# Floor screeding robot

**Who needs it**
- Rental firms that serve flooring contractors. Crews still level semi-dry mortar on their knees with a straightedge.
- Units go out every week, get knocked about and come back caked in mortar.

**The work**
- Level mortar to the plane of a standard rotating laser, within 3 mm under a 2 m straightedge.
- At least 30 m² an hour.
- Push a 5 kg heap of surplus mortar.
- Drive and turn on mortar it has just levelled. Average pressure under whatever it stands on: 5 kPa at most.
- Leave no more than 60 mm for hand work along a wall, on at least one side.

**Size and mass**
- Parked, it passes an 800 mm doorway and is at most 850 mm long.
- At most 750 mm high in any working position, to fit under a van shelf.
- At most 75 kg, so that two people can handle it on a ramp.

**Power and site**
- 48 V battery, 880 W of motors in all, 4 hours a charge.
- One person swaps the battery without tools; it weighs at most 10 kg.
- Outdoor and wet use, IP54, 0 to 45 °C. The running gear is hosed down after work.
- An emergency stop cuts power to every drive.

**Care**
- Whatever works the mortar comes off for washing in 5 minutes with common hand tools.

**Business**
- 300 units a year.
- Build cost under €9,000. Part-specific tooling under €10,000 in total.
- The maker is a small metalworking shop without moulding machines. Two fitters do final assembly.

## Design

**1. Loads from mortar, weight and stones**

I plan for 65 kg, or 638 N. The 5 kg heap weighs 49 N, and I take its drag as equal to that. The hardest knock comes when a sweeping tool meets a stone: the sweep drive can then push with its peak of 500 N at the tool's tip.

**2. A short auger that sweeps**

- A fixed auger across a 625 mm strip needs four times the 154 mm of flights chosen here. At the same power per length, 300 W becomes 1,200 W, over the 880 W limit. A plain blade needs no motor but pushes the whole strip's surplus as one heap.
- So a 118 mm auger points forward and sweeps sideways. Its 507 mm between limit switches plus its diameter clears 625 mm, wider than everything that later stands on the screed.
- At 300 rpm and 110 mm/s it feeds 22 mm a turn. The ridges are 22² / (8 × 59) = 1.0 mm.
- The auger hangs from one end, so that it can work up to a wall ahead. With 500 N at the tip, 188 mm ahead of the front bearing pair and with 35 mm to the rear bearing, the pair carries 500 × 223 / 35 = 3.2 kN. Two 6804 bearings allow 4.9 kN static. One would not do.

**3. One wide track, and feet to turn it**

- Two 150 mm tracks press with 638 / (0.374 × 0.30) = 5.7 kPa, and they scuff the surface when they skid round. One 400 mm track gives 638 / (0.374 × 0.40) = 4.3 kPa.
- An anodised aluminium bed keeps the lower run flat. V-guides inside the track's edges keep it in line.
- One track cannot steer. A foot on each side, on two cranks of 30 mm throw, goes down, lifts its side and steps it up to 54 mm.
- With the head at mid-rail, lifting one side takes 638 × 200 / 453 = 282 N at the sole, and lifting both takes 319 N a side. With the 15 kg that sweep at the near end, 277 mm off centre, one side takes 319 + 147 × 277 / 506 = 400 N, or 12 N m at the cranks.
- The price is two more gearmotors and a higher pressure under the soles.

**4. Height is measured on the tool**

If only the auger rose, the receiver would measure the carriage and miss the lift's errors. The whole head therefore rises, with the receiver on top. It travels from 20 mm below the track plane to 100 mm above it, on two size 12 rails with a 12 × 4 ball screw. The receiver's mast stays short, which keeps the raised machine under the van shelf.

**5. A sweep that survives grit**

Two size 15 rails, 100 mm apart, stand on a 12.7 mm plate. A long open belt would collect mortar in its teeth, so a steel rack faces down and a brush greases it. Two shock absorbers, 4 J each, meet the end stops; I estimate 2.4 J at full speed.

**6. What each axis needs and gets**

| Axis | Needs | Rated |
|---|---|---|
| Travel | bed friction 0.3 × 638 N × 0.030 m = 5.7 N m | 0.48 × 25 × 15/12 × 0.88 = 13 N m |
| Each foot | 12 N m | 0.19 × 100 × 0.75 = 14 N m |
| Sweep | 49 N + 15 kg × 5 m/s² = 124 N | 0.64 × 64/15 × 0.92 / 0.009 = 279 N, taken as 275 N |
| Lift | 11 kg: 108 N | 500 N |
| Auger | 49 N × 0.059 m = 2.9 N m | 0.95 × 10 × 0.88 = 8 N m |
| Receiver | bearing drag, to be measured | 0.4 N m |

The step chains are loaded hardest: 35 N m on a 19.9 mm radius is 1,760 N at the peak, against 1,950 N allowed. The motors add up to 150 + 2 × 60 + 200 + 100 + 300 + 10 = 880 W.

**7. Dry electrics, moving cables**

- Drives, contactor and controller sit in a gasketed box over the track. The battery stands on its lid between rubber-lined brackets, held by two toggle latches.
- The stop button opens the contactor's coil circuit and the brake supply. The receiver's stepper takes its motor current, 10 / 24 = 0.4 A, from the brake supply too; on the controller's own 24 V it would run on. The lift and the feet have brakes. The sweep has none; its drive shorts the motor when power goes.
- Four cables run to the carriage in a drag chain of 60 mm bend radius. Three go on into the head in loops that allow for the lift.

**8. How 300 a year are made**

The tooling allowance settles the covers: I expect moulds for the head and body to exceed €10,000, so both are folded sheet.

- **Covers, body, battery case:** 1.9 mm 5052 aluminium, laser-cut and folded, all with a 2 mm inside radius.
- **Frame plates:** 6061 aluminium, laser-cut. Bearing seats and rail shoulders are milled, the accurate ones of a plate in one set-up. Edge holes are drilled in jigs.
- **Hanger, corner brackets:** milled from block.
- **Rollers, shafts, spacers:** sawn or turned from stock. Only bearing seats and pressed ends are tight, so sprockets and wheels slide on.
- **Auger:** 304 stainless. Flight segments are laser-cut, pressed to pitch and welded to a tube.
- **Rubber, foam, film:** cut on steel-rule dies or from strip.
- **Bought:** motors, drives, rails, ball screw, chains, belts, bearings, track, cells and sensors. Four gearmotors share one mounting face.

**9. Order of assembly and service**

1. Fit gearmotors and crank shafts to the cheek plates, and set rollers and cross bars between them; add bed and chains.
2. Fit the far side plate and guide rollers, work the track on, and close the near side.
3. Add front guard, cranks, feet, deck, and the rail frame with its two handles.
4. Mount the carriage and its belt.
5. Build the head on the bench and lower it into the lift blocks.
6. Fit head cover, receiver and auger, then body, electrics, lid and battery.

In service, one cross bolt frees the auger. Two screws at the back tension the track with nothing taken off. The chain lanes are open under the side plates for the hose.

**10. Check against the brief**

- **3 mm under 2 m:** to be tested. Ridges take 1.0 mm, and I estimate 0.5 mm of bending at the auger's tip under 100 N.
- **30 m²/h:** to be tested. Sweeps 120 mm apart at 6.6 s each would give 41.
- **5 kg heap:** to be tested. Sweep and auger are rated at twice or more of what the assumed drag needs.
- **5 kPa:** missed by the track with the head at an end, though its average over its full length is 4.3. Missed by the soles too: 400 / (0.354 × 0.050) = 23 kPa with both feet down and the head at the near end. For 5 kPa, even with the head at mid-rail, each would be 319 / (5,000 × 0.354) = 0.180 m wide. With the track that makes 760 mm, so they would stand outside the 625 mm that the auger clears. Does the buyer accept sole marks that are finished by hand? The weight also lies forward, 77 mm ahead of the track's middle, so I estimate 10 kPa at the track's front edge. Only 3 × (187 − 77) = 330 mm then bear, at 4.8 kPa with the head at mid-rail. With the head at an end, the weight also lies 15 × 277 / 65 = 64 mm to one side. I then estimate 5.7 kPa over the part that bears, so the weight must move about 25 mm back, or the track's front 25 mm forward.
- **Turning on fresh mortar:** to be tested, including the soles' marks.
- **60 mm at a wall:** 41 mm on the far side with the handle touching the wall. Whether it can drive within the remaining 19 mm has to be tested.
- **Doorway and length:** met; 691 of 800 mm wide with the head at mid-rail, 724 of 850 long, 731 with the track fully taken up.
- **Height:** met, 662 of 750 mm with the head fully raised, and 705 if the feet also lift the machine by their 43 mm. If only the near foot lifts, with the head at that end, the tilt makes it 709.
- **75 kg:** met, 65. I estimate that the side handles sit 198 mm behind the centre of mass; alone they would steady the machine on a ramp but not balance it for carrying. So a plate with a hand hole hangs under each end of the rail frame, 70 mm ahead of that centre. Of the 319 N that each of two people carries, the front hand takes 319 × 198 / 268 = 236 N. The plates end 327 mm from the middle, inside the side handles' 339, so the 41 mm at the wall stays. The stop button is pressed before anyone lifts, because the feet pass 35 mm behind the hand holes. That habit is no guard: a shield between each hole and its foot has still to be drawn.
- **Battery:** met, about 7 of 10 kg by estimate, with latches and a plug worked by hand.
- **48 V, 880 W:** met; a 48 V pack, and motors that add up to 880 W in section 6.
- **4 hours:** to be tested. 1,440 Wh allows a mean of 360 W.
- **IP54:** to be tested on body and battery. The head's cover is open at the back and only sheds splashes, so the head's units are ordered sealed one by one: motors and laser receiver to IP65, terminals, sonar, limit switches and home sensor to IP67, slip ring to IP54.
- **Wet use, hosing, 0 to 45 °C, rental knocks, caked mortar:** to be tested.
- **Emergency stop:** to be tested on all 6 + 1 = 7 drives: the contactor cuts the six servo drives, and the brake supply the receiver's stepper.
- **5-minute auger removal:** to be tested.
- **Build cost and tooling:** not costed. Folded covers, stock plate and shared gearbox faces serve them. Parts and labour have to be priced against €9,000, dies and jigs against €10,000.
- **300 a year with two fitters:** not shown; assembly has to be timed.

A trade-off I accept: at the near end of a sweep the drag chain reaches 178 mm beyond the body, so walls are worked with the far side.

Another danger I do not accept:
- Guarding is missed at the lift pulley: a finger can reach it through the head's open back. A fixed guard has to cover pulley and belt, clear of the nut arm when the head is lowest. The ball nut's screw heads then come within 0.8 mm of the pulley, so no plate fits between them. How to set the pulley higher or the nut lower has to be worked out first.

The model that follows has neither this guard nor the shields at the hand holes. Its release waits for them, for the 25 mm move of weight or track, for the open sums, for the tests and for the buyer's answer, which may change how the machine turns.

design.py (build123d, millimetres) builds the pieces and their assembly, and ends with product, the parts list, where each made piece names the folder of its shop programs. Its other words: bodies: what moves as one, the first standing still; joins: how the copies of a body hold; joints: a tree, each at 0 in the pose drawn; stops: copies that meet at the end of a range; loops: pins that close a linkage; couples: gears, screws, belts and cables; followers: pushed along until they touch; rolls: how it runs on the floor; cables: drawn only; order: each copy with the way it comes from, and how far; show: about six seconds of the product at work; along: threaded on before the wire is fixed; slings: cloth or cord fast to two bodies; digs: goes into the ground; yearly: how many are made in a year; spec: the ratings, loads, sizes and flows of such a product; drives: what moves each axis; tools: tool points with their payload; tolerances: datums, sizes and fits that matter, by piece. Part 1 of 5:

FILE: design.py
"""Floor screeding robot: one wide track, two stepping feet, and an auger head that sweeps and lifts to a laser plane."""

import math
from functools import cache
from typing import NamedTuple

from build123d import *


# x runs to the rear, y to the far side; the origin lies on the floor under the middle of the body's front wall.

# ---------------------------------------------------------------- stock
SHEET, BEND_R, SEAM = 1.9, 2, 0.5
THIN_PLATE, LIGHT_PLATE, DECK_PLATE, MID_PLATE, PLATE, THICK_PLATE = 3.04, 4.76, 6.35, 7.94, 9.53, 12.7
LEAD_IN, CORNER_R, BUFFER_H = 0.5, 5, 3
K5, N7 = 0.01, 0.02  # what a shaft is over its bearing's bore, and a housing under its outside
SLIP, FLOAT = 0.02, 0.6  # the play of a ring that slides on its seat, and the room behind the bearing of a shaft that floats
SPIGOT_D, SPIGOT_PLAY, SPIGOT_L = 14, 0.04, 3  # bars, spacers and pillars stand in bores of their plates
BEARINGS = {"6903": (17, 30, 7, 21.2), "6001": (12, 28, 8, 17.1), "6801": (12, 21, 5, 14.9),  # bore, outside, width, inner ring
            "6004": (20, 42, 12, 27), "6804": (20, 32, 7, 23.8), "30/8": (8, 22, 11, 12.5), "R8": (12.7, 28.575, 7.94, 17.5),
            "3001": (12, 28, 12, 17.1)}
LINK, LINK_H, LINK_W, LINK_GAP, LINK_ROLLER_D, TOOTH_W, TOOTH_H = 9.525, 8.2, 13.5, 5.72, 6.35, 5.3, 1.6  # roller chain ISO 606 06B-1

# ---------------------------------------------------------------- chassis: u runs along a side frame from its middle
MID_X, DECK_Z = 101, 138
TRACK_W, TRACK_T, ROLLER_D, ROLLER_U = 400, 3, 60, 187
ROLLER_Z = TRACK_T + ROLLER_D / 2
RIB_W, RIB_TIP, RIB_H, RIB_PLAY = 6, 4, 4, 0.5  # a K6 V-guide inside each edge of the track runs beside the bed and all four rollers
RUN_HALF = TRACK_W / 2 - RIB_W - RIB_PLAY
ROLLER_TUBE_D, ROLLER_TUBE_WALL, ROLLER_HALF, PLUG_D, PLUG_L = 50.8, 3.175, 141, 45, 15
GUIDE_D, GUIDE_WALL, GUIDE_HALF, GUIDE_Z, AXLE_D = 38.1, 1.6, RUN_HALF - 2, 104, 12.7
SLEEVE_D, SLEEVE_WALL, AXLE_PLAY, GUIDE_SEAT_D = 15.875, 1.5, 0.04, 28.56
GUIDE_U, TAKE_UP, END_PLAY = 193, (2, 7), 0.3  # from GUIDE_U the front guide roller goes out 7 and the rear one 14: 21 of track length
JACK_SEAT, AXLE_OVERHANG = 3, 3
PLUG_PRESS, PIN_PRESS = 0.09, 0.04
SHAFT_D, KEY_W, COLLAR_D, CHASSIS_BEARING_W = 17, 5, 21, BEARINGS["6903"][2]
CRANK_BORE = SHAFT_D + 0.03
CHEEK_Y, CHEEK_TOP, LANE = 146, 121, 26  # two chain lanes lie between cheek and side plate
CHEEK_OUT = CHEEK_Y + PLATE
SIDE_Y = CHEEK_OUT + 2 * LANE
SIDE_OUT = SIDE_Y + PLATE
SIDE_HALF, SIDE_Z, CABLE_Z = 211, 38, 111
TIE_D, TIE_U, TIE_Z = 19.05, 95, 106
BED_HALF, BED_T, BED_BEVEL, BED_NOTCH, BED_BRACKET_W, BED_BRACKET_Y, BED_BRACKET_TOP = 155, PLATE, 2.5, (25, 21), 60, 190, 28
BED_TOP = TRACK_T + BED_T
WHEEL_WEB = 8.5
GEARBOX_D, GEARBOX_PILOT, GEARBOX_CIRCLE, GEARBOX_SHAFT = 60, 40, 52, 14  # size 60 planetary gearbox face
GEARMOTORS = {"travel": (72, 92), "step": (72, 110), "auger": (62, 115)}  # lengths of the gearbox, and of the motor with its encoder and brake
MOTOR_SOCKET_R, MOTOR_SOCKET_L = 37, 55  # the axis of a motor's angled socket, and its mouth from the motor's end
TRAVEL_U, TRAVEL_Z, TRAVEL_TEETH, TRAVEL_SLIDE = 100, 46, (12, 15), (-3, 1)  # 32 links; the gearmotor slides to tension them
STEP_AT, STEP_TEETH = (38.6, 54.7), 13  # 38 and 54 links, whose upper runs add up to whole pitches, so that both cranks of a foot stand alike
SHOE_US, SHOE_W, SHOE_L, SHOE_Z, SHOE_R, SHOE_HOLES, SHOE_SCREW_Z = (-50, 97), 34, 46, (18, 47), 40, 21, 33  # a shoe rises 10 more as its chain wears
BRACKET_X, BRACKET_L, BRACKET_Z, BRACKET_TOP, BRACKET_LIP_Y = -122, 38, 53, 136, 205
GUARD_HALF, GUARD_FOOT_HALF, GUARD_Z, GUARD_WAIST, GUARD_EAR = 233, 224, 3, (160, 67), (226, 132)
RUBBER_T, SCRAPER_HALF, SCRAPER_Z, SCRAPER_YS, WIPER_AT = 3, 215, 9, (-137, -55, 55, 137), (-111, 30)
RELIEF_Y, RELIEF_RISE = 190, 3.5  # scraper and guard rise toward their ends, and so clear the screed when a step rolls the robot by 6 degrees

# ---------------------------------------------------------------- stepping feet
CRANK_U, CRANK_Z, THROW, CRANK_W, CRANK_T, CRANK_GAP = 155, 79, 30, 44, 25.4, 20.5
CRANK_Y = SIDE_Y + CHASSIS_BEARING_W + CRANK_GAP
CRANK_WEB, PIN_D, PIN_Z = 18.5, 12, CRANK_Z + THROW
FOOT_Y, SOLE_W, SOLE_Z, POST_T, POST_RING_R = 278, 50, 17, 15.88, 17

# ---------------------------------------------------------------- rail frame and drag chain
RAIL_X, RAIL_HALF, RAIL_TOP, RAIL_ZS, RAIL_PITCH, RAIL_SIZE = -82, 330, 266, (158, 258), 60, 15  # HGR15
RAIL_YS = [RAIL_PITCH * k for k in range(-5, 6)]
DATUM, SEAT_PLAY = 1, 0.5  # rails, rack and lift blocks lie against milled shoulders of this height
RAIL_FACE = RAIL_X - DATUM
RAIL_BACK, SHELF_BACK, SHELF_TOP = RAIL_FACE + THICK_PLATE, -3, DECK_Z + THICK_PLATE
WINDOW_Z, POST_Y, POST_W = (170, 222), 101, 38
GRIP_AT, GRIP, GRIP_HOLE, GRIP_BAR = (-46, 322), (120, 68), (100, 32), 20  # the front handles hang under the ends of the chain shelf, inside the width of the side handles
RACK_SIZE, RACK_HALF, RACK_Z, MODULE, PINION_TEETH = 14.287, 315, 225, 1, 18
BLOCK_H, BLOCK_W, BLOCK_L, BLOCK_HOLES, BLOCK_YS = 28, 34, 61.4, 26, (-44, 22)  # HGH15CA
TRAVERSE = (round(-RAIL_HALF + BUFFER_H - BLOCK_YS[0] + BLOCK_L / 2, 1), round(RAIL_HALF - BUFFER_H - BLOCK_YS[1] - BLOCK_L / 2, 1))
CHAIN_X, CHAIN_W, CHAIN_H, CHAIN_WALL, CHAIN_R, CHAIN_LOOP_Y = -40, 34, 20, 1.5, 60, -280
CHAIN_ENDS = (-107, -23)  # on the shelf and on the carriage; the fixed end lies where the far end of the traverse has just rolled up the lower run
CHAIN_Z, CHAIN_PAD, CHAIN_END_L, CHAIN_PIN, CHAIN_HOLES = SHELF_TOP + CHAIN_H / 2, 4.5, 24, 8, [(-7, 0), (7, 0)]
BLOCKS_MID = sum(BLOCK_YS) / 2
LIMIT_Y, LIMIT_Z, FLAG, FLAG_AT = 251, 283, (12, 16, DECK_PLATE), (BLOCKS_MID, 286)  # each switch senses 8 outboard of its middle, and trips 10 before the buffer
STOP_Y, STOP_Z, STOP_WASHER_T = 319.5, 190.5, 1.6  # the stop screws stand higher, clear of the lower blocks
DAMPER_X, DAMPER_D, DAMPER_L, DAMPER_STROKE, DAMPER_CAP, DAMPER_RESERVE = -91.5, 10, 42, 8, 6, 0.5  # M10 x 1 shock absorber
DAMPER_BLOCK, DAMPER_BLOCK_V, DAMPER_HOLES = (26, 28), 21, 19

# ---------------------------------------------------------------- carriage
CARRIAGE_X, CARRIAGE_T, CARRIAGE_Y, CARRIAGE_Z, CARRIAGE_SHOULDER = RAIL_X - BLOCK_H, 16, (-75, 63), 139, 309
CARRIAGE_FRONT = CARRIAGE_X - CARRIAGE_T
PINION_AT = (-44, RACK_Z + MODULE - MODULE * PINION_TEETH / 2)
SERVO_AT, SERVO_SIZE, SERVO_PILOT, SERVO_HOLES, SERVO_RECESS = (19.5, 304), 57, 38.1, 47.14, 10  # NEMA 23 face
SERVO_SLIDE, SERVO_SINK = (-0.5, 1), 2.4  # the servo slides up to tension its belt
NIPPLE_Y, BRUSH_Z = CARRIAGE_Y[0] + 8, RACK_Z - 6  # the nipple feeds a brush on the rack's teeth
BOX_Y, BOX_TOP, BOX_BACK, BOX_BOTTOM = (-19, 51), 336, -22, 277
SADDLE_T, SADDLE_WALL, SADDLE_Y, SADDLE_Z = 25, 7, (-80, 45), (147, 330)
SADDLE_FRONT = CARRIAGE_FRONT - SADDLE_T
SADDLE_DOWELS = [(-44, 158), (30, 205)]
ARM_Z, ARM_T, ARM_Y = 294, 16, (-15, 9)

# ---------------------------------------------------------------- head: v runs across it from its middle
HEAD_Y, HEAD_HALF, HEAD_X, HEAD_Z, NOSE_X, NOSE_Z = -25, 66, (-398, -152), (122, 374), -350, 276
LIFT = (-20, 100)
COVER_PLAY = 0.3  # on each side, so that the welded and coated cover comes down over the frames
FRAME_OUT = HEAD_HALF - SHEET - COVER_PLAY
FRAME_V = FRAME_OUT - LIGHT_PLATE
LIFT_RAIL_V, LIFT_RAIL_Z, LIFT_RAIL_PITCH, LIFT_BLOCK_H, LIFT_BLOCK_HOLES, LIFT_BLOCK_ZS = 40, (125, 350), 25, 13, 20, (248, 307)  # MGN12H
LIFT_RAIL_ZS = [LIFT_RAIL_Z[0] + LIFT_RAIL_PITCH * (k + 0.5) for k in range(9)]
BACK_X, BACK_Z = SADDLE_FRONT - LIFT_BLOCK_H, 124
BACK_FRONT, BACK_MID = BACK_X + DATUM - PLATE, BACK_X + DATUM - PLATE / 2
LIFT_RAIL, LIFT_BLOCK_W = (12, 8), 27
TOP_Z, TOP_FRONT, DRIVE_PLATE_Z = 352, -335, 328
TOP_TOP = TOP_Z + THICK_PLATE
SCREW_BEARING_Z, CAP_CIRCLE = TOP_TOP - BEARINGS["30/8"][2], 32
BALL_SCREW_X, BALL_SCREW_Z, BALL_LEAD, NUT_D, NUT_HOLES = -195, 188, 4, 24, 32  # SFK1204
SCREW_END_D, SCREW_KEY_W, SCREW_KEY_L, SCREW_KEY_Z = BEARINGS["30/8"][0], 2, 10, 7  # DIN 6885 key under the ball screw's pulley
LIFT_MOTOR_AT, LIFT_MOTOR_PILOT, LIFT_MOTOR_CIRCLE, LIFT_PULLEY_Z = (-223.8, -36.5), 30, 46, 339  # size 40 servo face
LIFT_MOTOR_SLIDE, LIFT_SOCKET_Z = (-1.5, 1.5), 225  # the servo slides forward to tension its belt
PILLARS, PILLAR_SEAT = [(-58, 30), (3, -48), (28, 48)], 2  # they hang the drive plate from the top plate; about the mast
LIFT_LIMITS, TERMINALS_AT = [(-23.5, 204), (-23.5, 320)], (48.5, 225)
NOSE_SONAR_Z, TIE_BAR_Z = 245, 224
COVER_SCREWS = [(-309, 353), (-309, 286), (-179, 225), (-202, 196), (-202, 131), (-360, 148), (-161, 292)]

# ---------------------------------------------------------------- auger
AUGER_Z, AUGER_D, AUGER_PITCH, AUGER_TURNS, FLIGHT_X, FLIGHT_T = 59, 118, 38.5, 4, -388.5, THIN_PLATE
TUBE_D, TUBE_WALL, TUBE_X, SPINDLE_D, SOCKET_L, CROSS_BOLT_X = 25.4, 3.175, (-390, -220.5), 20, 34, -229
HANGER_HALF, HANGER_Z, HANGER_BACK, HANGER_FRONT, WING_HALF, WING_TOP = 25, 18, -156, -192.5, 58, 186
NOSE_PLATE_T, HUB_AF, HUB_L, SEAL_D, SEAL_W, FELT_W = 6, 37, 21.5, 30, 7, 3
NOSE_FRONT, ISLAND_Z = HANGER_FRONT - NOSE_PLATE_T, 100
MOTOR_PLATE, MOTOR_PLATE_HOLES, AUGER_SLIDE = (90, 59), (74, 40), (-1.5, 1.5)  # the gearmotor's plate slides up to tension the belt
AUGER_MOTOR_Z, AUGER_PULLEY_X, AUGER_BEARING_X = 156.5, -192, -172.5  # 315-5M belt
HANGER_DOWELS = [(0, 26), (44, 155)]

# ---------------------------------------------------------------- mast and receiver
MAST_X, FLANGE_W, FLANGE_CUT, FLANGE_TOP, FLANGE_PILOT, PILOT_L = -262, 70, 11, 382, 40, 3
MAST_D, MAST_BORE, MAST_Z, MAST_COLLAR_D, STUB_D, STUB_L = 20, 11, 337.5, 52, 16, 18
MAST_BEARING_Z, MAGNET_FLOOR = 363.5, 1.5
ROTOR_D, ROTOR_GRIP, MAST_GASKET_T, O_RING, O_RING_SEAT = 7.8, 8, 10, (12, 2), 1.65
MAST_MODULE, MAST_TEETH, GEAR_Z, GEAR_W, HOME_R = 0.8, (18, 90), 343.5, 7, 30
STEPPER_X, STEPPER_PILOT, STEPPER_HOLES = MAST_X - MAST_MODULE * sum(MAST_TEETH) / 2, 22, 26  # NEMA 14 face
HOLDER, HOLDER_Z, LEVER_Z, GRUB_Z = (30, 64, 49), 392, 401, 431
RECEIVER, RECEIVER_Z = (20, 54, 145), 417

# ---------------------------------------------------------------- body, lid and battery
BODY_L, BODY_HALF, RIM_W, RIM_RELIEF = 296, 300, 22, 2
BODY_Z = DECK_Z + DECK_PLATE
FLOOR_Z = BODY_Z + SHEET
NECK, NECK_WALL, NECK_INSET = 15.875, 3.175, 6
LID_Z, LID_SKIRT = 345, 16
GASKET_T, LID_GAP, LID_SPACER_D = 4.5, 3.2, 8
BODY_TOP = LID_Z - SHEET - LID_GAP - NECK
SONAR_AT, SONAR_CUT = (29, 306), (44, 20)
HANDLE_X, HANDLE_Z, HANDLE_HOLES, HANDLE_BLOCK = 222, 153, 117, (138, 34.925, 17.462)
CONTROL_X, CONTROL_YS, CONTROL_HOLE = 80, [96 - 61 * k for k in range(5)], 22.5  # IEC 60947-5-1 panel hole
DOME_AT, GAUGE_AT, GAUGE_CUT, GLAND_AT, LATCH_Y, KEEPER_Z = (92, 188), (92, 244), (52, 40), (87, -210), 138, 375
BATTERY, BATTERY_X, SOCKET_AT, SOCKET_D, STRAP_YS = (156, 304, 86), 198, (188, -120), 24, (-70, 122)
BATTERY_TOP, BATTERY_CABLE_D = LID_Z + BATTERY[2], 9
TRAY_H, TRAY_FOOT, TRAY_EAR, TRAY_PLAY = 38, 20, 20, 0.5
TRAY_X, TRAY_Y = BATTERY[0] / 2 + TRAY_PLAY + RUBBER_T, BATTERY[1] / 2 + TRAY_PLAY + RUBBER_T
LINER_H, LINER_LEAD_IN = TRAY_H - 8, (2.4, 10)  # the liners' tops are bevelled, so the battery finds its seat from 3 aside
REAR_LATCH_Y, REAR_SCREW_AT = -113, (BODY_L - NECK_INSET - 9, 95)  # a second latch, across from the first
CELLS, CELL_PAD_T, CELL_BUFFER = (142, 246, 71), 3, (12, 9.5)  # the battery's lid squeezes the buffers by 14% onto the cells
CELLS_Y, CELL_PITCH, PACK_FUSE, PACK_FUSE_AT, VENT_AT = 22, 21.6, (50, 20, 18), (228, -118), (-130, 400)  # socket, board and fuse have a bay beside the cells
BMS, BMS_Y, BMS_HOLES, INSULATOR_T = (126, 8, 48), -144, 114, 0.5
FRONT_GROMMET_AT, FLOOR_GROMMET_AT, GROMMET_CUT = (CHAIN_ENDS[0] + 35, 161), (MID_X, 240), (34, 14)
RADIO_AT, RADIO_HOLES, BOND_AT = (-68.5, 311), 79, (273, 294)

# ---------------------------------------------------------------- electrics
PANEL, PANEL_X, UNIT_FOOT = (250, 444), 148, 4
PANEL_TOP = FLOOR_Z + LIGHT_PLATE
DRIVE_X, DRIVE_YS, DRIVE_H = 207, [-10 + 40 * k for k in range(6)], 72
CONTACTOR_AT, FUSE_AT, TERMINAL_AT, CONVERTER_AT, TILT_AT = (205, -135), (125, -190), (205, -70), (80, -75), (225, -190)
BOARD, BOARD_AT, BOARD_T, BOARD_HOLES, STANDOFF_H = (100, 140), (82, 138), 1.6, [(u, v) for u in (-45, 45) for v in (-65, 0, 65)], 8
BOARD_PLUGS = {"supply": (-26, -61), "stop": (-2, -61), "contactor": (23, -61), "brakes": (42, -45), "can": (42, -16), "tilt": (42, 16),
               "head": (14, 60), "panel": (-42, 42), "radio": (-42, 16), "sonars": (-42, -16), "limits": (-42, -36)}

# ---------------------------------------------------------------- frames
X, Y, Z = Vector(1, 0, 0), Vector(0, 1, 0), Vector(0, 0, 1)
UP = (Align.CENTER, Align.CENTER, Align.MIN)
FLIP = Rot(0, 180, 0)
NEAR, FAR = Location(Plane((MID_X, 0, 0), X, -Y)), Location(Plane((MID_X, 0, 0), -X, Y))  # x along the side, y up, z outward
SIDES = (NEAR, FAR)
HEAD = Pos(0, HEAD_Y, 0)


def facing(x, y, z, out):
    """A place whose z points along out, with its y upward where it can be."""
    return Location(Plane((x, y, z), X if abs(out.Z) else Z.cross(out), out))


def across(x, y=0):
    """The place of a plate that stands across the robot, its front face at x: its own x is the robot's y."""
    return facing(x, y, 0, X)


def grid(a, b):
    return [(i * a / 2, k * b / 2) for i in (-1, 1) for k in (-1, 1)]


def ring(radius, count, start=0):
    return [(radius * math.cos(t), radius * math.sin(t)) for t in (math.radians(start + 360 * k / count) for k in range(count))]


def mirrored(half):
    """A whole outline from its half on the side of +x."""
    return [*half, *((-x, y) for x, y in reversed(half))]


CRANKS = [side * Pos(u, CRANK_Z, 0) for side in SIDES for u in (-CRANK_U, CRANK_U)]
CRANK_BODIES = ["near front crank", "near rear crank", "far rear crank", "far front crank"]
CRANK_LANES = [0, 1, 1, 0]  # the front cranks carry three quarters of the weight, so their chains run next to the gearboxes
POSTS = [crank * Pos(0, THROW, FOOT_Y - POST_T) for crank in CRANKS]
FOOT_BODIES = ["near foot", "near foot", "far foot", "far foot"]
STUBS = [side * Pos(u, ROLLER_Z, 0) for side in SIDES for u in (-ROLLER_U, ROLLER_U)]
STUB_BODIES = ["front roller", "drive roller", "drive roller", "front roller"]
GUIDE_US = (-GUIDE_U - TAKE_UP[0], GUIDE_U + TAKE_UP[1])
GUIDE_ENDS = [side * Pos(way * u, GUIDE_Z, 0) for u in GUIDE_US for side, way in zip(SIDES, (1, -1))]
GUIDE_BODIES = ["front guide", "front guide", "rear guide", "rear guide"]
STEP_MOTORS = [side * Pos(*STEP_AT, CHEEK_Y) for side in SIDES]
STEP_BODIES = ["near step output", "far step output"]
TRAVEL_MOTOR = FAR * Pos(-TRAVEL_U, TRAVEL_Z, CHEEK_Y) * Rot(0, 0, 45)
SHOES = [side * Pos(u, 0, CHEEK_OUT) for side in SIDES for u in SHOE_US]
BLOCKS = [facing(RAIL_X, y, z, -X) * Rot(0, 0, 180 * k) for z in RAIL_ZS for k, y in enumerate(BLOCK_YS)]
DAMPER_BLOCKS = [facing(CARRIAGE_X, BLOCKS_MID + way * DAMPER_BLOCK_V + THICK_PLATE / 2, STOP_Z, -Y) for way in (-1, 1)]
DAMPERS = [facing(DAMPER_X, way * (STOP_Y - 6.5 - DAMPER_CAP - DAMPER_RESERVE) - end, STOP_Z, way * Y) for way, end in zip((-1, 1), TRAVERSE)]
DAMPER_BODIES = ["near absorber", "far absorber"]
LIFT_BLOCKS = [facing(BACK_X, HEAD_Y + v, z, X) * Rot(0, 0, 90) for v in (-LIFT_RAIL_V, LIFT_RAIL_V) for z in LIFT_BLOCK_ZS]
PINION = facing(RAIL_FACE - 1, *PINION_AT, -X)
SERVO = facing(CARRIAGE_X - SERVO_RECESS, *SERVO_AT, -X)
AUGER_AXIS = facing(0, HEAD_Y, AUGER_Z, X) * Rot(0, 0, 90)
AUGER_MOTOR = facing(NOSE_FRONT - THICK_PLATE, HEAD_Y, AUGER_MOTOR_Z, X)
BALL_SCREW = HEAD * Pos(BALL_SCREW_X, 0, 0)
LIFT_MOTOR = HEAD * Pos(*LIFT_MOTOR_AT, DRIVE_PLATE_Z)
MAST = HEAD * Pos(MAST_X, 0, 0)
STEPPER = HEAD * Pos(STEPPER_X, 0, DRIVE_PLATE_Z)
SERVO_SOCKET, LIFT_SOCKET, STEPPER_SOCKET = facing(23.5, -22.5, -89, X), facing(-34, 0, LIFT_SOCKET_Z - DRIVE_PLATE_Z, -X), facing(0, 0, -42, -Z)  # each on its motor
BOX_TAB_Z = CHAIN_Z + 2 * CHAIN_R - CHAIN_H / 2
CHAIN_SEATS = [Pos(CHAIN_X, y - CHAIN_END_L / 2, z) for y, z in zip(CHAIN_ENDS, (SHELF_TOP, BOX_TAB_Z))]

# ---------------------------------------------------------------- screws
PITCH = {3: 0.5, 4: 0.7, 5: 0.8, 6: 1, 8: 1.25, 10: 1}  # M10 is the fine thread of the shock absorbers
CLEARANCE = {3: 3.4, 4: 4.5, 5: 5.5, 6: 6.6, 8: 9}
CAP_D, BUTTON_D, KEY_AF, HEX_AF = {3: 5.5, 4: 7, 5: 8.5, 6: 10, 8: 13}, {3: 5.7, 4: 7.6, 5: 9.5, 6: 10.5, 8: 14}, {3: 2, 4: 2.5, 5: 3, 6: 4, 8: 5}, {4: 7, 5: 8, 6: 10, 8: 13}
CLINCH = {4: (5.4, 7.9), 5: (6.4, 8.7)}  # shank, body
CAP, BUTTON, FLAT, BOLT, GRUB = "ISO4762", "ISO7380", "ISO10642", "ISO4017", "ISO4026"


class Screws(NamedTuple):
    """A set of like screws. Each place lies under a head with z outward; the thread begins grip below it."""
    standard: str
    d: int
    length: int
    grip: float
    body: object
    places: list


GEARBOX_HOLES, LIFT_MOTOR_HOLES = ring(GEARBOX_CIRCLE / 2, 4, 45), ring(LIFT_MOTOR_CIRCLE / 2, 2, 45)
TRAVEL_HOLES = [(u - TRAVEL_U, z + TRAVEL_Z) for u, z in ring(GEARBOX_CIRCLE / 2, 4)]
SIDE_MID = SIDE_Y + PLATE / 2
AXLE_ENDS = [facing(AXLE_D / 2, 0, way * SIDE_MID, X) for way in (-1, 1)]
SCREWS = {
    "Gearbox screw": Screws(CAP, 5, 12, PLATE - 5.3, "frame", [m * Pos(*p, PLATE - 5.3) for m in (*STEP_MOTORS, TRAVEL_MOTOR) for p in GEARBOX_HOLES]),
    "Sprocket end screw with thread lock": Screws(BUTTON, 6, 12, 2.1, [*STEP_BODIES, "travel output"], [*(m * Pos(0, 0, PLATE + 2 * LANE + 1.6) for m in STEP_MOTORS), TRAVEL_MOTOR * Pos(0, 0, PLATE + LANE + 1.6)]),
    "Wheel screw with thread lock": Screws(BUTTON, 8, 16, 2.5, STUB_BODIES, [s * Pos(0, 0, CHEEK_OUT + LANE + WHEEL_WEB + 2) for s in STUBS]),
    "Bed bracket screw": Screws(CAP, 5, 35, 26, "frame", [s * Pos(u, 21, CHEEK_OUT + 26) for s in SIDES for u in (-22, 22)]),
    "Bed screw": Screws(FLAT, 5, 20, BED_T - 1, "frame", [facing(MID_X + u, way * y, TRACK_T + 1, -Z) for way in (-1, 1) for u, y in ((-120, CHEEK_Y + PLATE / 2), (0, BED_BRACKET_Y - 10), (120, CHEEK_Y + PLATE / 2))]),
    "Shoe screw": Screws(CAP, 5, 55, SHOE_L + 1, "frame", [s * Pos(way * SHOE_HOLES / 2, SHOE_SCREW_Z, SHOE_L + 1) for s in SHOES for way in (-1, 1)]),
    "Shoe jack bolt with thread lock": Screws(BOLT, 6, 20, SHOE_Z[0] - BED_TOP - 4, "frame", [s * facing(0, BED_TOP + 4, LANE, -Y) for s in SHOES]),  # its head stands on the bed
    "Tie screw": Screws(FLAT, 8, 90, SIDE_OUT - CHEEK_Y - SPIGOT_L, "frame", [s * Pos(u, TIE_Z, SIDE_OUT) for s in SIDES for u in (-TIE_U, TIE_U)]),
    "Axle screw": Screws(CAP, 6, 30, 30 - JACK_SEAT - TAKE_UP[1] - AXLE_D, "frame", [facing(MID_X + GUIDE_U - AXLE_D / 2 - JACK_SEAT + 30, way * SIDE_MID, GUIDE_Z, X) for way in (-1, 1)]),
    "Bracket bolt": Screws(BOLT, 5, 20, THICK_PLATE, "frame", [facing(BRACKET_X + 21, way * (SIDE_OUT + THICK_PLATE), z, way * Y) for way in (-1, 1) for z in (63, 127)]),
    "Take-up screw with thread lock": Screws(CAP, 5, 30, 16.5, "frame", [facing(BRACKET_X + 5.5, way * SIDE_MID, GUIDE_Z, -X) for way in (-1, 1)]),
    "Guard screw": Screws(BUTTON, 5, 10, SHEET, "frame", [facing(BRACKET_X - SHEET, way * (SIDE_OUT + THICK_PLATE / 2), z, -X) for way in (-1, 1) for z in (78, 117)]),
    "Scraper screw": Screws(BUTTON, 4, 10, SHEET + RUBBER_T, "frame", [facing(BRACKET_X - SHEET, y, SCRAPER_Z, -X) for y in SCRAPER_YS]),
    "Wiper bolt": Screws(BOLT, 5, 12, SHEET + RUBBER_T, "frame", [facing(WIPER_AT[0], way * GUARD_FOOT_HALF, WIPER_AT[1], way * Y) for way in (-1, 1)]),
    "Crank screw with thread lock": Screws(BUTTON, 8, 16, 2.5, CRANK_BODIES, [c * Pos(0, 0, CRANK_Y + CRANK_WEB + 2) for c in CRANKS]),
    "Post ring screw": Screws(BUTTON, 3, 8, SHEET, [b for b in FOOT_BODIES for _ in range(6)], [p * Pos(*h, POST_T + SHEET) for p in POSTS for h in ring(POST_RING_R, 6, 30)]),
    "Sole screw": Screws(FLAT, 4, 20, PLATE, [b for b in FOOT_BODIES for _ in range(2)], [p * facing(u, SOLE_Z - PIN_Z, POST_T / 2, -Y) for p in POSTS for u in (-13, 13)]),
    "Pin screw with thread lock": Screws(BUTTON, 5, 10, 1.7, CRANK_BODIES, [p * Pos(0, 0, POST_T + 1.2) for p in POSTS]),
    "Deck screw": Screws(CAP, 5, 25, PANEL_TOP - DECK_Z, "frame", [facing(MID_X + u, way * SIDE_MID, PANEL_TOP, Z) for way in (-1, 1) for u in (-71, 71, 113, 164)]),
    "Shelf screw": Screws(FLAT, 5, 25, THICK_PLATE, "frame", [facing(MID_X + u, way * SIDE_MID, SHELF_TOP, Z) for way in (-1, 1) for u in (-164, -113)]),
    "Front handle screw": Screws(FLAT, 5, 25, THICK_PLATE, "frame", [facing(MID_X + u, way * GRIP_AT[1], SHELF_TOP, Z) for way in (-1, 1) for u in (-164, -113)]),
    "Rail plate screw": Screws(FLAT, 5, 25, THICK_PLATE, "frame", [facing(RAIL_FACE, y, DECK_Z + THICK_PLATE / 2, -X) for y in (-270, -150, -45, 45, 150, 270)]),
    "Gusset screw": Screws(FLAT, 4, 20, THICK_PLATE, "frame", [*(facing(RAIL_FACE, way * POST_Y, z, -X) for way in (-1, 1) for z in (184, 212)), *(facing(-11, way * POST_Y, DECK_Z, -Z) for way in (-1, 1))]),
    "Rail screw": Screws(CAP, 4, 20, 9.7, "frame", [facing(RAIL_X - 9.7, y, z, -X) for z in RAIL_ZS for y in RAIL_YS]),
    "Rack screw": Screws(CAP, 4, 20, 10, "frame", [facing(RAIL_X - 10, y, RACK_Z + 8.5, -X) for y in RAIL_YS]),
    "End plate screw": Screws(CAP, 4, 12, THIN_PLATE, "frame", [facing(RAIL_FACE + THICK_PLATE / 2, way * (RAIL_HALF + THIN_PLATE), z, way * Y) for way in (-1, 1) for z in (144, 158)]),
    "Stop screw": Screws(CAP, 8, 12, STOP_WASHER_T, "frame", [facing(RAIL_FACE - STOP_WASHER_T, way * STOP_Y, STOP_Z, -X) for way in (-1, 1)]),
    "Chain foot screw": Screws(FLAT, 4, 16, THICK_PLATE - 1, "frame", [CHAIN_SEATS[0] * Pos(*p, 1 - THICK_PLATE) * FLIP for p in CHAIN_HOLES]),
    "Chain head screw": Screws(BUTTON, 4, 6, SHEET, "carriage", [CHAIN_SEATS[1] * Pos(*p, -SHEET) * FLIP for p in CHAIN_HOLES]),
    "Block screw": Screws(CAP, 4, 16, 11.5, "carriage", [b * Pos(*p, BLOCK_H + 11.5) for b in BLOCKS for p in grid(BLOCK_HOLES, BLOCK_HOLES)]),
    "Absorber block screw": Screws(CAP, 4, 20, 11.5, "carriage", [b * facing(-11.5, way * DAMPER_HOLES / 2, THICK_PLATE / 2, -X) for b in DAMPER_BLOCKS for way in (-1, 1)]),
    "Servo screw": Screws(BUTTON, 4, 10, CARRIAGE_T - SERVO_RECESS - SERVO_SINK, "carriage", [SERVO * Pos(*p, CARRIAGE_T - SERVO_RECESS - SERVO_SINK) for p in grid(SERVO_HOLES, SERVO_HOLES)]),
    "Box top screw": Screws(BUTTON, 3, 6, SHEET, "carriage", [facing(CARRIAGE_FRONT + 3, SERVO_AT[0] + k, BOX_TOP, Z) for k in (-15, 15)]),
    "Box side screw": Screws(BUTTON, 4, 10, SHEET, "carriage", [facing(CARRIAGE_X + SHEET, BOX_Y[0] - 13, 294, X)]),
    "Lift block screw": Screws(CAP, 3, 10, SADDLE_WALL, "carriage", [b * Pos(*p, LIFT_BLOCK_H + SADDLE_WALL) for b in LIFT_BLOCKS for p in grid(LIFT_BLOCK_HOLES, LIFT_BLOCK_HOLES)]),
    "Saddle screw": Screws(CAP, 5, 30, 19, "carriage", [facing(CARRIAGE_FRONT - 19, y, z, -X) for y, z in ((-68, 158), (32, 158), (-59, 279.5), (37, 258))]),
    "Arm screw": Screws(CAP, 5, 25, ARM_T, "carriage", [facing(x, HEAD_Y - 6, ARM_Z + ARM_T, Z) for x in (CARRIAGE_FRONT - 6, SADDLE_FRONT + 6)]),
    "Ball nut screw": Screws(BUTTON, 4, 16, 6, "carriage", [BALL_SCREW * Pos(way * NUT_HOLES / 2, 0, ARM_Z + ARM_T + 6) for way in (-1, 1)]),
    "Lift rail screw": Screws(CAP, 3, 10, 3.5, "head", [facing(BACK_X + 3.5, HEAD_Y + way * LIFT_RAIL_V, z, X) for way in (-1, 1) for z in LIFT_RAIL_ZS]),
    "Lift limit screw": Screws(BUTTON, 3, 16, 8, "head", [facing(BACK_FRONT - 8, HEAD_Y + v, z, -X) for v, z in (*LIFT_LIMITS, TERMINALS_AT)]),
    "Auger gearbox screw": Screws(FLAT, 5, 20, THICK_PLATE, "head", [AUGER_MOTOR * Pos(*p, THICK_PLATE) for p in GEARBOX_HOLES]),
    "Motor plate screw": Screws(CAP, 5, 20, THICK_PLATE + 1, "head", [AUGER_MOTOR * Pos(*p, -1) * FLIP for p in grid(*MOTOR_PLATE_HOLES)]),
    "Nose screw": Screws(FLAT, 4, 16, NOSE_PLATE_T, "head", [facing(NOSE_FRONT, HEAD_Y + v, z, -X) for v, z in ((-15, 26), (15, 26), (0, ISLAND_Z))]),
    "Hanger screw": Screws(CAP, 5, 35, BACK_FRONT - NOSE_FRONT, "head", [facing(NOSE_FRONT, HEAD_Y + v, z, -X) for v in (-52, 52) for z in (134, 176)]),
    "Wear plate bolt with thread lock": Screws(BOLT, 5, 10, SHEET, "head", [facing(-169, HEAD_Y + way * (HANGER_HALF + SHEET), z, way * Y) for way in (-1, 1) for z in (26, 86)]),
    "Top plate screw": Screws(FLAT, 5, 20, THICK_PLATE, "head", [facing(BACK_MID, HEAD_Y + v, TOP_TOP, Z) for v in (-51, 51)]),
    "Bearing cap screw": Screws(BUTTON, 4, 10, THIN_PLATE, "head", [BALL_SCREW * Pos(*p, TOP_TOP + THIN_PLATE) for p in ring(CAP_CIRCLE / 2, 4, 45)]),
    "Flange screw": Screws(FLAT, 4, 20, THICK_PLATE, "head", [MAST * facing(*p, TOP_Z, -Z) for p in ring(28, 4, 45)]),
    "Gear grub screw with thread lock": Screws(GRUB, 3, 6, 0, "receiver", [MAST * facing(0, MAST_D / 2 + 5, MAST_Z + 3, Y)]),
    "Pinion grub screw with thread lock": Screws(GRUB, 3, 3, 0, "receiver rotor", [HEAD * facing(STEPPER_X, 5, MAST_Z + 3, Y)]),
    "Pillar screw": Screws(CAP, 5, 35, TOP_Z + PILLAR_SEAT - DRIVE_PLATE_Z, "head", [MAST * facing(*p, DRIVE_PLATE_Z, -Z) for p in PILLARS]),
    "Lift motor screw": Screws(BUTTON, 4, 16, MID_PLATE + 0.8, "head", [LIFT_MOTOR * Pos(*p, MID_PLATE + 0.8) for p in LIFT_MOTOR_HOLES]),
    "Stepper screw": Screws(FLAT, 3, 12, MID_PLATE, "head", [STEPPER * Pos(*p, MID_PLATE) for p in grid(STEPPER_HOLES, STEPPER_HOLES)]),
    "Slip ring screw": Screws(BUTTON, 4, 8, 2.4, "head", [MAST * facing(*p, DRIVE_PLATE_Z - 2.4, -Z) for p in ring(17.5, 3, 180)]),
    "Head frame screw": Screws(FLAT, 4, 12, LIGHT_PLATE, "head", [facing(x, HEAD_Y + way * FRAME_OUT, z, way * Y) for way in (-1, 1) for x, z in (
        *((BACK_MID, z) for z in (152, 250, 325)), *((x, TOP_Z + THICK_PLATE / 2) for x in (-200, -290)), (HEAD_X[0] + SHEET + THICK_PLATE / 2, TIE_BAR_Z))]),
    "Splash plate screw": Screws(FLAT, 4, 10, LIGHT_PLATE + SHEET - 0.9, "head", [facing(x, HEAD_Y + way * FRAME_OUT, HEAD_Z[0] + 12, way * Y) for way in (-1, 1) for x in (-380, -225)]),
    "Cover screw": Screws(BUTTON, 4, 6, SHEET, "head", [*(facing(x, HEAD_Y + way * HEAD_HALF, z, way * Y) for way in (-1, 1) for x, z in COVER_SCREWS), facing(HEAD_X[0], HEAD_Y, TIE_BAR_Z, -X)]),
    "Receiver grub screw": Screws(GRUB, 4, 5, 0, "receiver", [MAST * facing(0, way * (RECEIVER[1] / 2 + 5), GRUB_Z, way * Y) for way in (-1, 1)]),
    "Cross bolt": Screws(CAP, 6, 35, TUBE_D, "auger", [facing(CROSS_BOLT_X, HEAD_Y - TUBE_D / 2, AUGER_Z, -Y)]),
    "Panel screw": Screws(FLAT, 5, 12, LIGHT_PLATE + SHEET, "frame", [facing(PANEL_X + u, v, PANEL_TOP, Z) for u, v in ((-115, -196), (-115, 56), (115, -196), (115, -40), (115, 170), (-10, -40))]),
    "Handle block screw": Screws(CAP, 5, 25, HANDLE_BLOCK[2] + SHEET, "frame", [facing(HANDLE_X + u, way * 271, FLOOR_Z + HANDLE_BLOCK[2], Z) for way in (-1, 1) for u in (-40, 40)]),
    "Handle screw": Screws(CAP, 6, 20, 8 + SHEET, "frame", [facing(HANDLE_X + u * HANDLE_HOLES / 2, way * (BODY_HALF + 8), HANDLE_Z, way * Y) for way in (-1, 1) for u in (-1, 1)]),
    "Unit screw": Screws(BUTTON, 4, 8, UNIT_FOOT, "frame", [facing(x + way * half, y, PANEL_TOP + UNIT_FOOT, Z) for (x, y), half in (*(((DRIVE_X, y), 58) for y in DRIVE_YS), (CONTACTOR_AT, 30), (FUSE_AT, 36), (TERMINAL_AT, 48), (CONVERTER_AT, 43), (TILT_AT, 26)) for way in (-1, 1)]),
    "Board screw": Screws(BUTTON, 3, 6, BOARD_T, "frame", [facing(BOARD_AT[0] + u, BOARD_AT[1] + v, PANEL_TOP + STANDOFF_H + BOARD_T, Z) for u, v in BOARD_HOLES]),
    "Radio screw": Screws(BUTTON, 4, 8, SHEET, "frame", [facing(0, RADIO_AT[0] + way * RADIO_HOLES / 2, RADIO_AT[1], -X) for way in (-1, 1)]),
    "Limit switch screw": Screws(BUTTON, 4, 8, SHEET, "frame", [facing(SHEET, way * LIMIT_Y + k, LIMIT_Z, X) for way in (-1, 1) for k in (-30, 30)]),
    "Bonding screw": Screws(BUTTON, 4, 8, SHEET, "frame", [facing(BOND_AT[0], way * BODY_HALF, BOND_AT[1], way * Y) for way in (-1, 1)]),
    "Lid screw": Screws(CAP, 5, 12, LID_Z - BODY_TOP - NECK + NECK_WALL - 0.9, "frame", [facing(x, way * y, LID_Z, Z) for way in (-1, 1) for x, y in ((NECK_INSET + 9, 188), (NECK_INSET + 9, 216), (268, BODY_HALF - NECK_INSET - 9))]
                        + [facing(*REAR_SCREW_AT, LID_Z, Z)]),  # the one behind the battery
    "Rear latch screw": Screws(CAP, 5, 16, LID_Z + SHEET - BODY_TOP - NECK + NECK_WALL - 0.9, "frame", [facing(REAR_SCREW_AT[0], -REAR_SCREW_AT[1], LID_Z + SHEET, Z)]),
    "Tray screw": Screws(CAP, 4, 8, 2 * SHEET - 0.9, "frame", [*(facing(BATTERY_X + u, way * (BATTERY[1] / 2 + 17), LID_Z + SHEET, Z) for way in (-1, 1) for u in (-64, 64)), facing(BATTERY_X - BATTERY[0] / 2 - 15, LATCH_Y, LID_Z + SHEET, Z)]),
    "Battery lid screw": Screws(BUTTON, 4, 6, 2 * SHEET - 0.9, "frame", [facing(BATTERY_X + way * BATTERY[0] / 2, y, BATTERY_TOP - 13, way * X) for way in (-1, 1) for y in (-138, 138)]),
    "Keeper screw": Screws(CAP, 4, 5, SHEET - 0.9, "frame", [facing(BATTERY_X + way * BATTERY[0] / 2, y, KEEPER_Z, way * X) for way, y in ((-1, LATCH_Y), (1, REAR_LATCH_Y))]),
    "Protection board screw": Screws(BUTTON, 4, 8, SHEET, "frame", [facing(BATTERY_X + way * BMS_HOLES / 2, BMS_Y, BATTERY_TOP, Z) for way in (-1, 1)]),
    "Strap screw": Screws(BUTTON, 5, 8, SHEET, "frame", [facing(BATTERY_X, y, BATTERY_TOP - SHEET, -Z) for y in STRAP_YS]),
}


# ================================================================ features that many pieces share
def rod(d, z0, z1, at=((0, 0),), mode=Mode.ADD):
    with Locations(*((x, y, z0) for x, y in at)):
        Cylinder(d / 2, z1 - z0, align=UP, mode=mode)


def bore(d, z0, z1, at=((0, 0),)):
    rod(d, z0, z1, at, Mode.SUBTRACT)


def block(x, y, z, mode=Mode.ADD):
    """A box between three pairs of limits."""
    with Locations((min(x), min(y), min(z))):
        Box(*(abs(b - a) for a, b in (x, y, z)), align=Align.MIN, mode=mode)


def sink(places, d, top, bottom):
    """Round holes along each place's z."""
    with Locations(*(p * Pos(0, 0, bottom) for p in places)):
        Cylinder(d / 2, top - bottom, align=UP, mode=Mode.SUBTRACT)


def countersink(places, d, mouth, top=0):
    with Locations(*(p * Pos(0, 0, top - (mouth - d) / 2) for p in places)):
        Cone(d / 2, mouth / 2, (mouth - d) / 2, align=UP, mode=Mode.SUBTRACT)


def seat(places, d, depth, lead_in=LEAD_IN):
    """A bearing seat or pilot bore with its lead-in, sunk from each place."""
    sink(places, d, 0, -depth)
    countersink(places, d, d + 2 * lead_in)


def housing(places, size, deeper=0):
    seat(places, BEARINGS[size][1] - N7, BEARINGS[size][2] + deeper)


def floating_housing(places, size, deeper=0):
    """The outer ring slides in it, so that the stack of parts on the shaft can't load the balls."""
    seat(places, BEARINGS[size][1] + SLIP, BEARINGS[size][2] + deeper + FLOAT)


def slots(width, z0, z1, at, slide, angle=0):
    """Slots in which what stands at each point can slide between two limits, along x or at an angle to it."""
    with BuildSketch(Plane.XY.offset(z0)) as faces:
        with Locations(*(Pos(*p) * Rot(0, 0, angle) * Pos(sum(slide) / 2, 0) for p in at)):
            SlotCenterToCenter(slide[1] - slide[0], width)
    extrude(faces.sketch, z1 - z0, mode=Mode.SUBTRACT)


def thread_holes(places, d, top, depth, through=False):
    """Tapped holes; a blind one is drilled three pitches deeper than its thread."""
    sink(places, d, top, top - depth)
    if not through:
        sink(places, d - PITCH[d], top - depth, top - depth - 3 * PITCH[d])


def seen_from(name, screws, copy=0):
    """The places of a set of screws in the coordinates of one copy of a piece."""
    home = PLACES[name][copy][1].inverse()
    return [home * place for place in SCREWS[screws].places]


def clearance(name, *sets, counterbore=0, head=True):
    """Clearance holes for the screws that pass through a piece, with their countersinks or counterbores."""
    for screws in sets:
        s, places = SCREWS[screws], seen_from(name, screws)
        sink(places, CLEARANCE[s.d], 0, -s.grip)
        if s.standard == FLAT and head:
            countersink(places, CLEARANCE[s.d], 2.24 * s.d)
        if counterbore:
            sink(places, 2.24 * s.d if s.standard == FLAT else CAP_D[s.d] + 1, counterbore, 0)


def tapped(name, *sets, through=0, copies=(0,)):
    """Threads for the screws that end in a piece; through is the thickness that they are tapped through."""
    for screws in sets:
        s, places = SCREWS[screws], [p for k in copies for p in seen_from(name, screws, k)]
        thread_holes(places, s.d, -s.grip, through or s.length - s.grip + 2 * PITCH[s.d], bool(through))


def clinch_holes(name, screws, copies=(0,)):
    s = SCREWS[screws]
    sink([p for k in copies for p in seen_from(name, screws, k)], CLINCH[s.d][0], 2.5 - s.grip, -1 - s.grip)


def keyway(d, width, z0, z1):
    """A DIN 6885 keyway in the +y side of a shaft along z."""
    with BuildSketch(Plane((0, d / 2 - 0.6 * width, (z0 + z1) / 2), Z, Y)) as slot:
        SlotOverall(z1 - z0, width)
    extrude(slot.sketch, width, mode=Mode.SUBTRACT)


def keyway_top(d, width):
    return d / 2 + 0.4 * width + 0.3


def keyed_bore(d, width, z0, z1):
    bore(d, z0, z1)
    block((-width / 2, width / 2), (0, keyway_top(d, width)), (z0, z1), Mode.SUBTRACT)


def outline(points, radius=0, corners=None):
    """A polygon with all its corners, or those numbered, rounded."""
    turn = sum(a[0] * b[1] - a[1] * b[0] for a, b in zip(points, [*points[1:], points[0]]))
    with BuildSketch() as face:
        Polygon(*(points if turn > 0 else points[::-1]), align=None)
        if radius:
            wanted = [Vector(p) for k, p in enumerate(points) if corners is None or k in corners]
            fillet([v for v in face.vertices() if any((Vector(v) - p).length < 1e-6 for p in wanted)], radius)
    return face.sketch


def window(x, y, radius=CORNER_R):
    return outline([(x[0], y[0]), (x[1], y[0]), (x[1], y[1]), (x[0], y[1])], radius)


def wrapped(wheels, grow=0):
    """The outline of a band drawn round circles (x, y, radius), listed counterclockwise; one with a negative radius presses on it from outside."""
    ways = []
    for (x, y, r), (u, v, s) in zip(wheels, [*wheels[1:], wheels[0]]):
        ways.append(math.atan2(v - y, u - x) - math.acos((r - s) / math.hypot(u - x, v - y)))
    rim = lambda k, t: Vector(*wheels[k][:2]) + Vector(math.cos(t), math.sin(t)) * (wheels[k][2] + grow)
    with BuildSketch() as face:
        with BuildLine():
            for k, way in enumerate(ways):
                turn = (way - ways[k - 1]) % math.copysign(math.tau, wheels[k][2])
                ThreePointArc(rim(k, ways[k - 1]), rim(k, ways[k - 1] + turn / 2), rim(k, way))
                Line(rim(k, way), rim((k + 1) % len(wheels), way))
        make_face()
    return face.sketch


def folded(path):
    """The section of a sheet whose outside follows a path that turns left at every bend."""
    points = [Vector(p) for p in path]
    normals = [Z.cross(b - a).normalized() for a, b in zip(points, points[1:])]
    inner = [p + (m + n) * (SHEET / (1 + m.dot(n))) for p, m, n in zip(points, [normals[0], *normals], [*normals, normals[-1]])]
    with BuildSketch() as face:
        Polygon(*points, *inner[::-1], align=None)
        for corners, radius in ((inner[1:-1], BEND_R), (points[1:-1], BEND_R + SHEET)):
            fillet([v for v in face.vertices() if any((Vector(v) - p).length < 1e-6 for p in corners)], radius)
    return face.sketch


def folded_tray(length, width, top):
    """An open box on z = 0. The walls at +-x lap over the ends of the others; a seam is left at each corner."""
    bend = BEND_R + SHEET
    for plane, half, other, lap in ((Plane.XZ, length / 2, width / 2, 0), (Plane.YZ, width / 2, length / 2, SHEET + SEAM)):
        extrude(plane * folded([(-half, top), (-half, 0), (half, 0), (half, top)]), other - bend - 1, both=True)
        for way in (-1, 1):
            extrude(plane * window(sorted((way * half, way * (half - SHEET))), (bend + 1, top), 0), other - lap, both=True)

def turned(steps, bore_d=0, chamfer=LEAD_IN):
    """The half section of a stepped round piece along z, from (diameter, from, to); both ends and the bore have a lead-in."""
    points = [(d / 2, z) for d, z0, z1 in steps for z in (z0, z1)]
    (r0, z0), (r1, z1), r = points[0], points[-1], bore_d / 2
    points = [(r0 - chamfer, z0), (r0, z0 + chamfer), *points[1:-1], (r1, z1 - chamfer), (r1 - chamfer, z1)]
    inside = [(r + chamfer, z1), (r, z1 - chamfer), (r, z0 + chamfer), (r + chamfer, z0)] if r else [(0, z1), (0, z0)]
    return Plane.XZ * outline([*points, *inside])


def gear(module, teeth, backlash=0.06):
    """Involute teeth of 20 degrees, one of them on +x."""
    pitch = module * teeth / 2
    base, tip, root = pitch * math.cos(math.radians(20)), pitch + module, pitch - 1.25 * module
    involute = lambda r: math.tan(a := math.acos(min(base / r, 1))) - a
    half = lambda r: (math.pi * module / 2 - backlash) / (2 * pitch) + involute(pitch) - involute(r)
    at = lambda k, r, way: (r * math.cos(t := math.tau * k / teeth + way * half(r)), r * math.sin(t))
    foot = max(base, root)
    with BuildSketch() as face:
        with BuildLine():
            for k in range(teeth):
                for way in (-1, 1):
                    ThreePointArc(at(k, foot, way), at(k, pitch, way), at(k, tip, way))
                    if foot > root:
                        Line(at(k, root, way), at(k, foot, way))
                ThreePointArc(at(k, tip, -1), at(k, tip, 0), at(k, tip, 1))
                Line(at(k, root, 1), at(k + 1, root, -1))
        make_face()
    return face.sketch


# ================================================================ standard parts
@cache
def make_screw(standard, d, length):
    with BuildPart() as part:
        if standard == FLAT:
            revolve(Plane.XZ * outline([(0, 0), (1.12 * d, 0), (d / 2, -0.62 * d), (d / 2, -length), (0, -length)]), Axis.Z)
        else:
            rod(d, -length, 0)
        top = {CAP: d, BUTTON: 0.55 * d}.get(standard, 0)
        if standard == CAP:
            rod(CAP_D[d], 0, top)
        elif standard == BUTTON:
            revolve(Plane.XZ * outline([(0, 0), (BUTTON_D[d] / 2, 0), (BUTTON_D[d] / 2, 0.15 * top), (0.38 * BUTTON_D[d], 0.68 * top), (0.22 * BUTTON_D[d], top), (0, top)]), Axis.Z)
        if standard == BOLT:
            extrude(hexagon(HEX_AF[d]), {5: 3.5, 6: 4}[d])
        else:
            extrude(Plane.XY.offset(top) * hexagon({CAP: 0.8 * d, GRUB: d / 2}.get(standard, KEY_AF[d])), -0.4 * d, mode=Mode.SUBTRACT)
    return part.part


def hexagon(flats):
    return outline(ring(flats / math.sqrt(3), 6))


def make_nut(d, flats, height, insert=0):
    with BuildPart() as part:
        extrude(hexagon(flats), height)
        if insert:
            rod(flats - 0.6, height, height + insert)
        bore(d, 0, height + insert)
    return part.part


def make_ring(bore_d, d, height):
    with BuildPart() as part:
        rod(d, 0, height)
        if bore_d:
            bore(bore_d, 0, height)
    return part.part


def make_clinch_nut(d):
    with BuildPart() as part:
        rod(CLINCH[d][0], -0.9, 0)
        rod(CLINCH[d][1], 0, 2)
        bore(d, -0.9, 2)
    return part.part


def make_dowel(d, length):
    with BuildPart() as part:
        revolve(turned([(d, 0, length)], chamfer=0.4), Axis.Z)
    return part.part


def make_buffer(d=8, height=BUFFER_H):
    with BuildPart() as part:
        Cone(0.42 * d, d / 2, height, align=(Align.CENTER, Align.CENTER, Align.MAX))
    return part.part


def make_key(d, width, length):
    """A DIN 6885 A key as it lies in a shaft of diameter d, about its middle."""
    with BuildPart() as part:
        with BuildSketch(Plane((0, d / 2 - 0.6 * width, 0), Z, Y)):
            SlotOverall(length, width)
        extrude(amount=width)
    return part.part


def make_inner_ring(size):
    d, _, width, shoulder = BEARINGS[size]
    return make_spacer(d, shoulder, width)


def make_outer_ring(size):
    """With the balls and seals, which lie 0.3 below its faces."""
    _, d, width, shoulder = BEARINGS[size]
    with BuildPart() as part:
        revolve(turned([(d, 0, width)], shoulder + 0.1, 0.3), Axis.Z)
        for z in (0, width - 0.3):
            bore(d - (d - shoulder) * 0.4, z, z + 0.3)
    return part.part


def ball_rows(size, play, mode):
    """The two rows of balls of a double-row bearing, where they dip into the inner ring's races."""
    _, _, width, shoulder = BEARINGS[size]
    for z in (0.3 * width, 0.7 * width):
        revolve(Plane.XZ * window((shoulder / 2 - 0.8 - play, shoulder / 2 + 1), (z - 1.5 - play, z + 1.5 + play), 0), Axis.Z, mode=mode)


def make_post_inner_ring():
    with BuildPart() as part:
        add(make_inner_ring("3001"))
        ball_rows("3001", 0.05, Mode.SUBTRACT)
    return part.part


def make_post_outer_ring():
    with BuildPart() as part:
        add(make_outer_ring("3001"))
        ball_rows("3001", 0, Mode.ADD)
    return part.part


def pulley_r(pitch, teeth):
    """Radius over the teeth of an HTD pulley."""
    return pitch * teeth / math.tau - {5: 0.572, 3: 0.381}[pitch]


def make_pulley(pitch, teeth, width, bore_d, key=0, boss=(0, 0, 0), flanges=True, flat=0):
    """An HTD pulley from z = 0, width over its flanges; boss is its diameter and how far it stands out below and above.
    Only a motor's pulley has flanges, so that the belt slides off the other one."""
    r, (boss_d, below, above) = pulley_r(pitch, teeth), boss
    with BuildPart() as part:
        with BuildSketch():
            Circle(r)
            with PolarLocations(r - 0.08 * pitch, teeth):
                Circle(0.3 * pitch, mode=Mode.SUBTRACT)
        extrude(amount=width)
        for z in (0, width - 1) if flanges else ():
            rod(2 * r + pitch, z, z + 1)
        if boss_d:
            rod(boss_d, -below, width + above)
        if key:
            keyed_bore(bore_d, key, -below, width + above)
        else:
            bore(bore_d, -below, width + above)
        if flat:
            block((-bore_d / 3, bore_d / 3), (flat, bore_d / 2 + 0.5), (0, width))
    return part.part


def make_belt(wheels, width, thickness):
    """The back of an endless belt about z = 0; its teeth lie in the pulleys' grooves"""
    with BuildPart() as part:
        extrude(wrapped(wheels, thickness), width / 2, both=True)
        extrude(wrapped(wheels), width / 2, both=True, mode=Mode.SUBTRACT)
    return part.part


def sprocket_r(teeth):
    """Pitch radius."""
    return LINK / 2 / math.sin(math.pi / teeth)
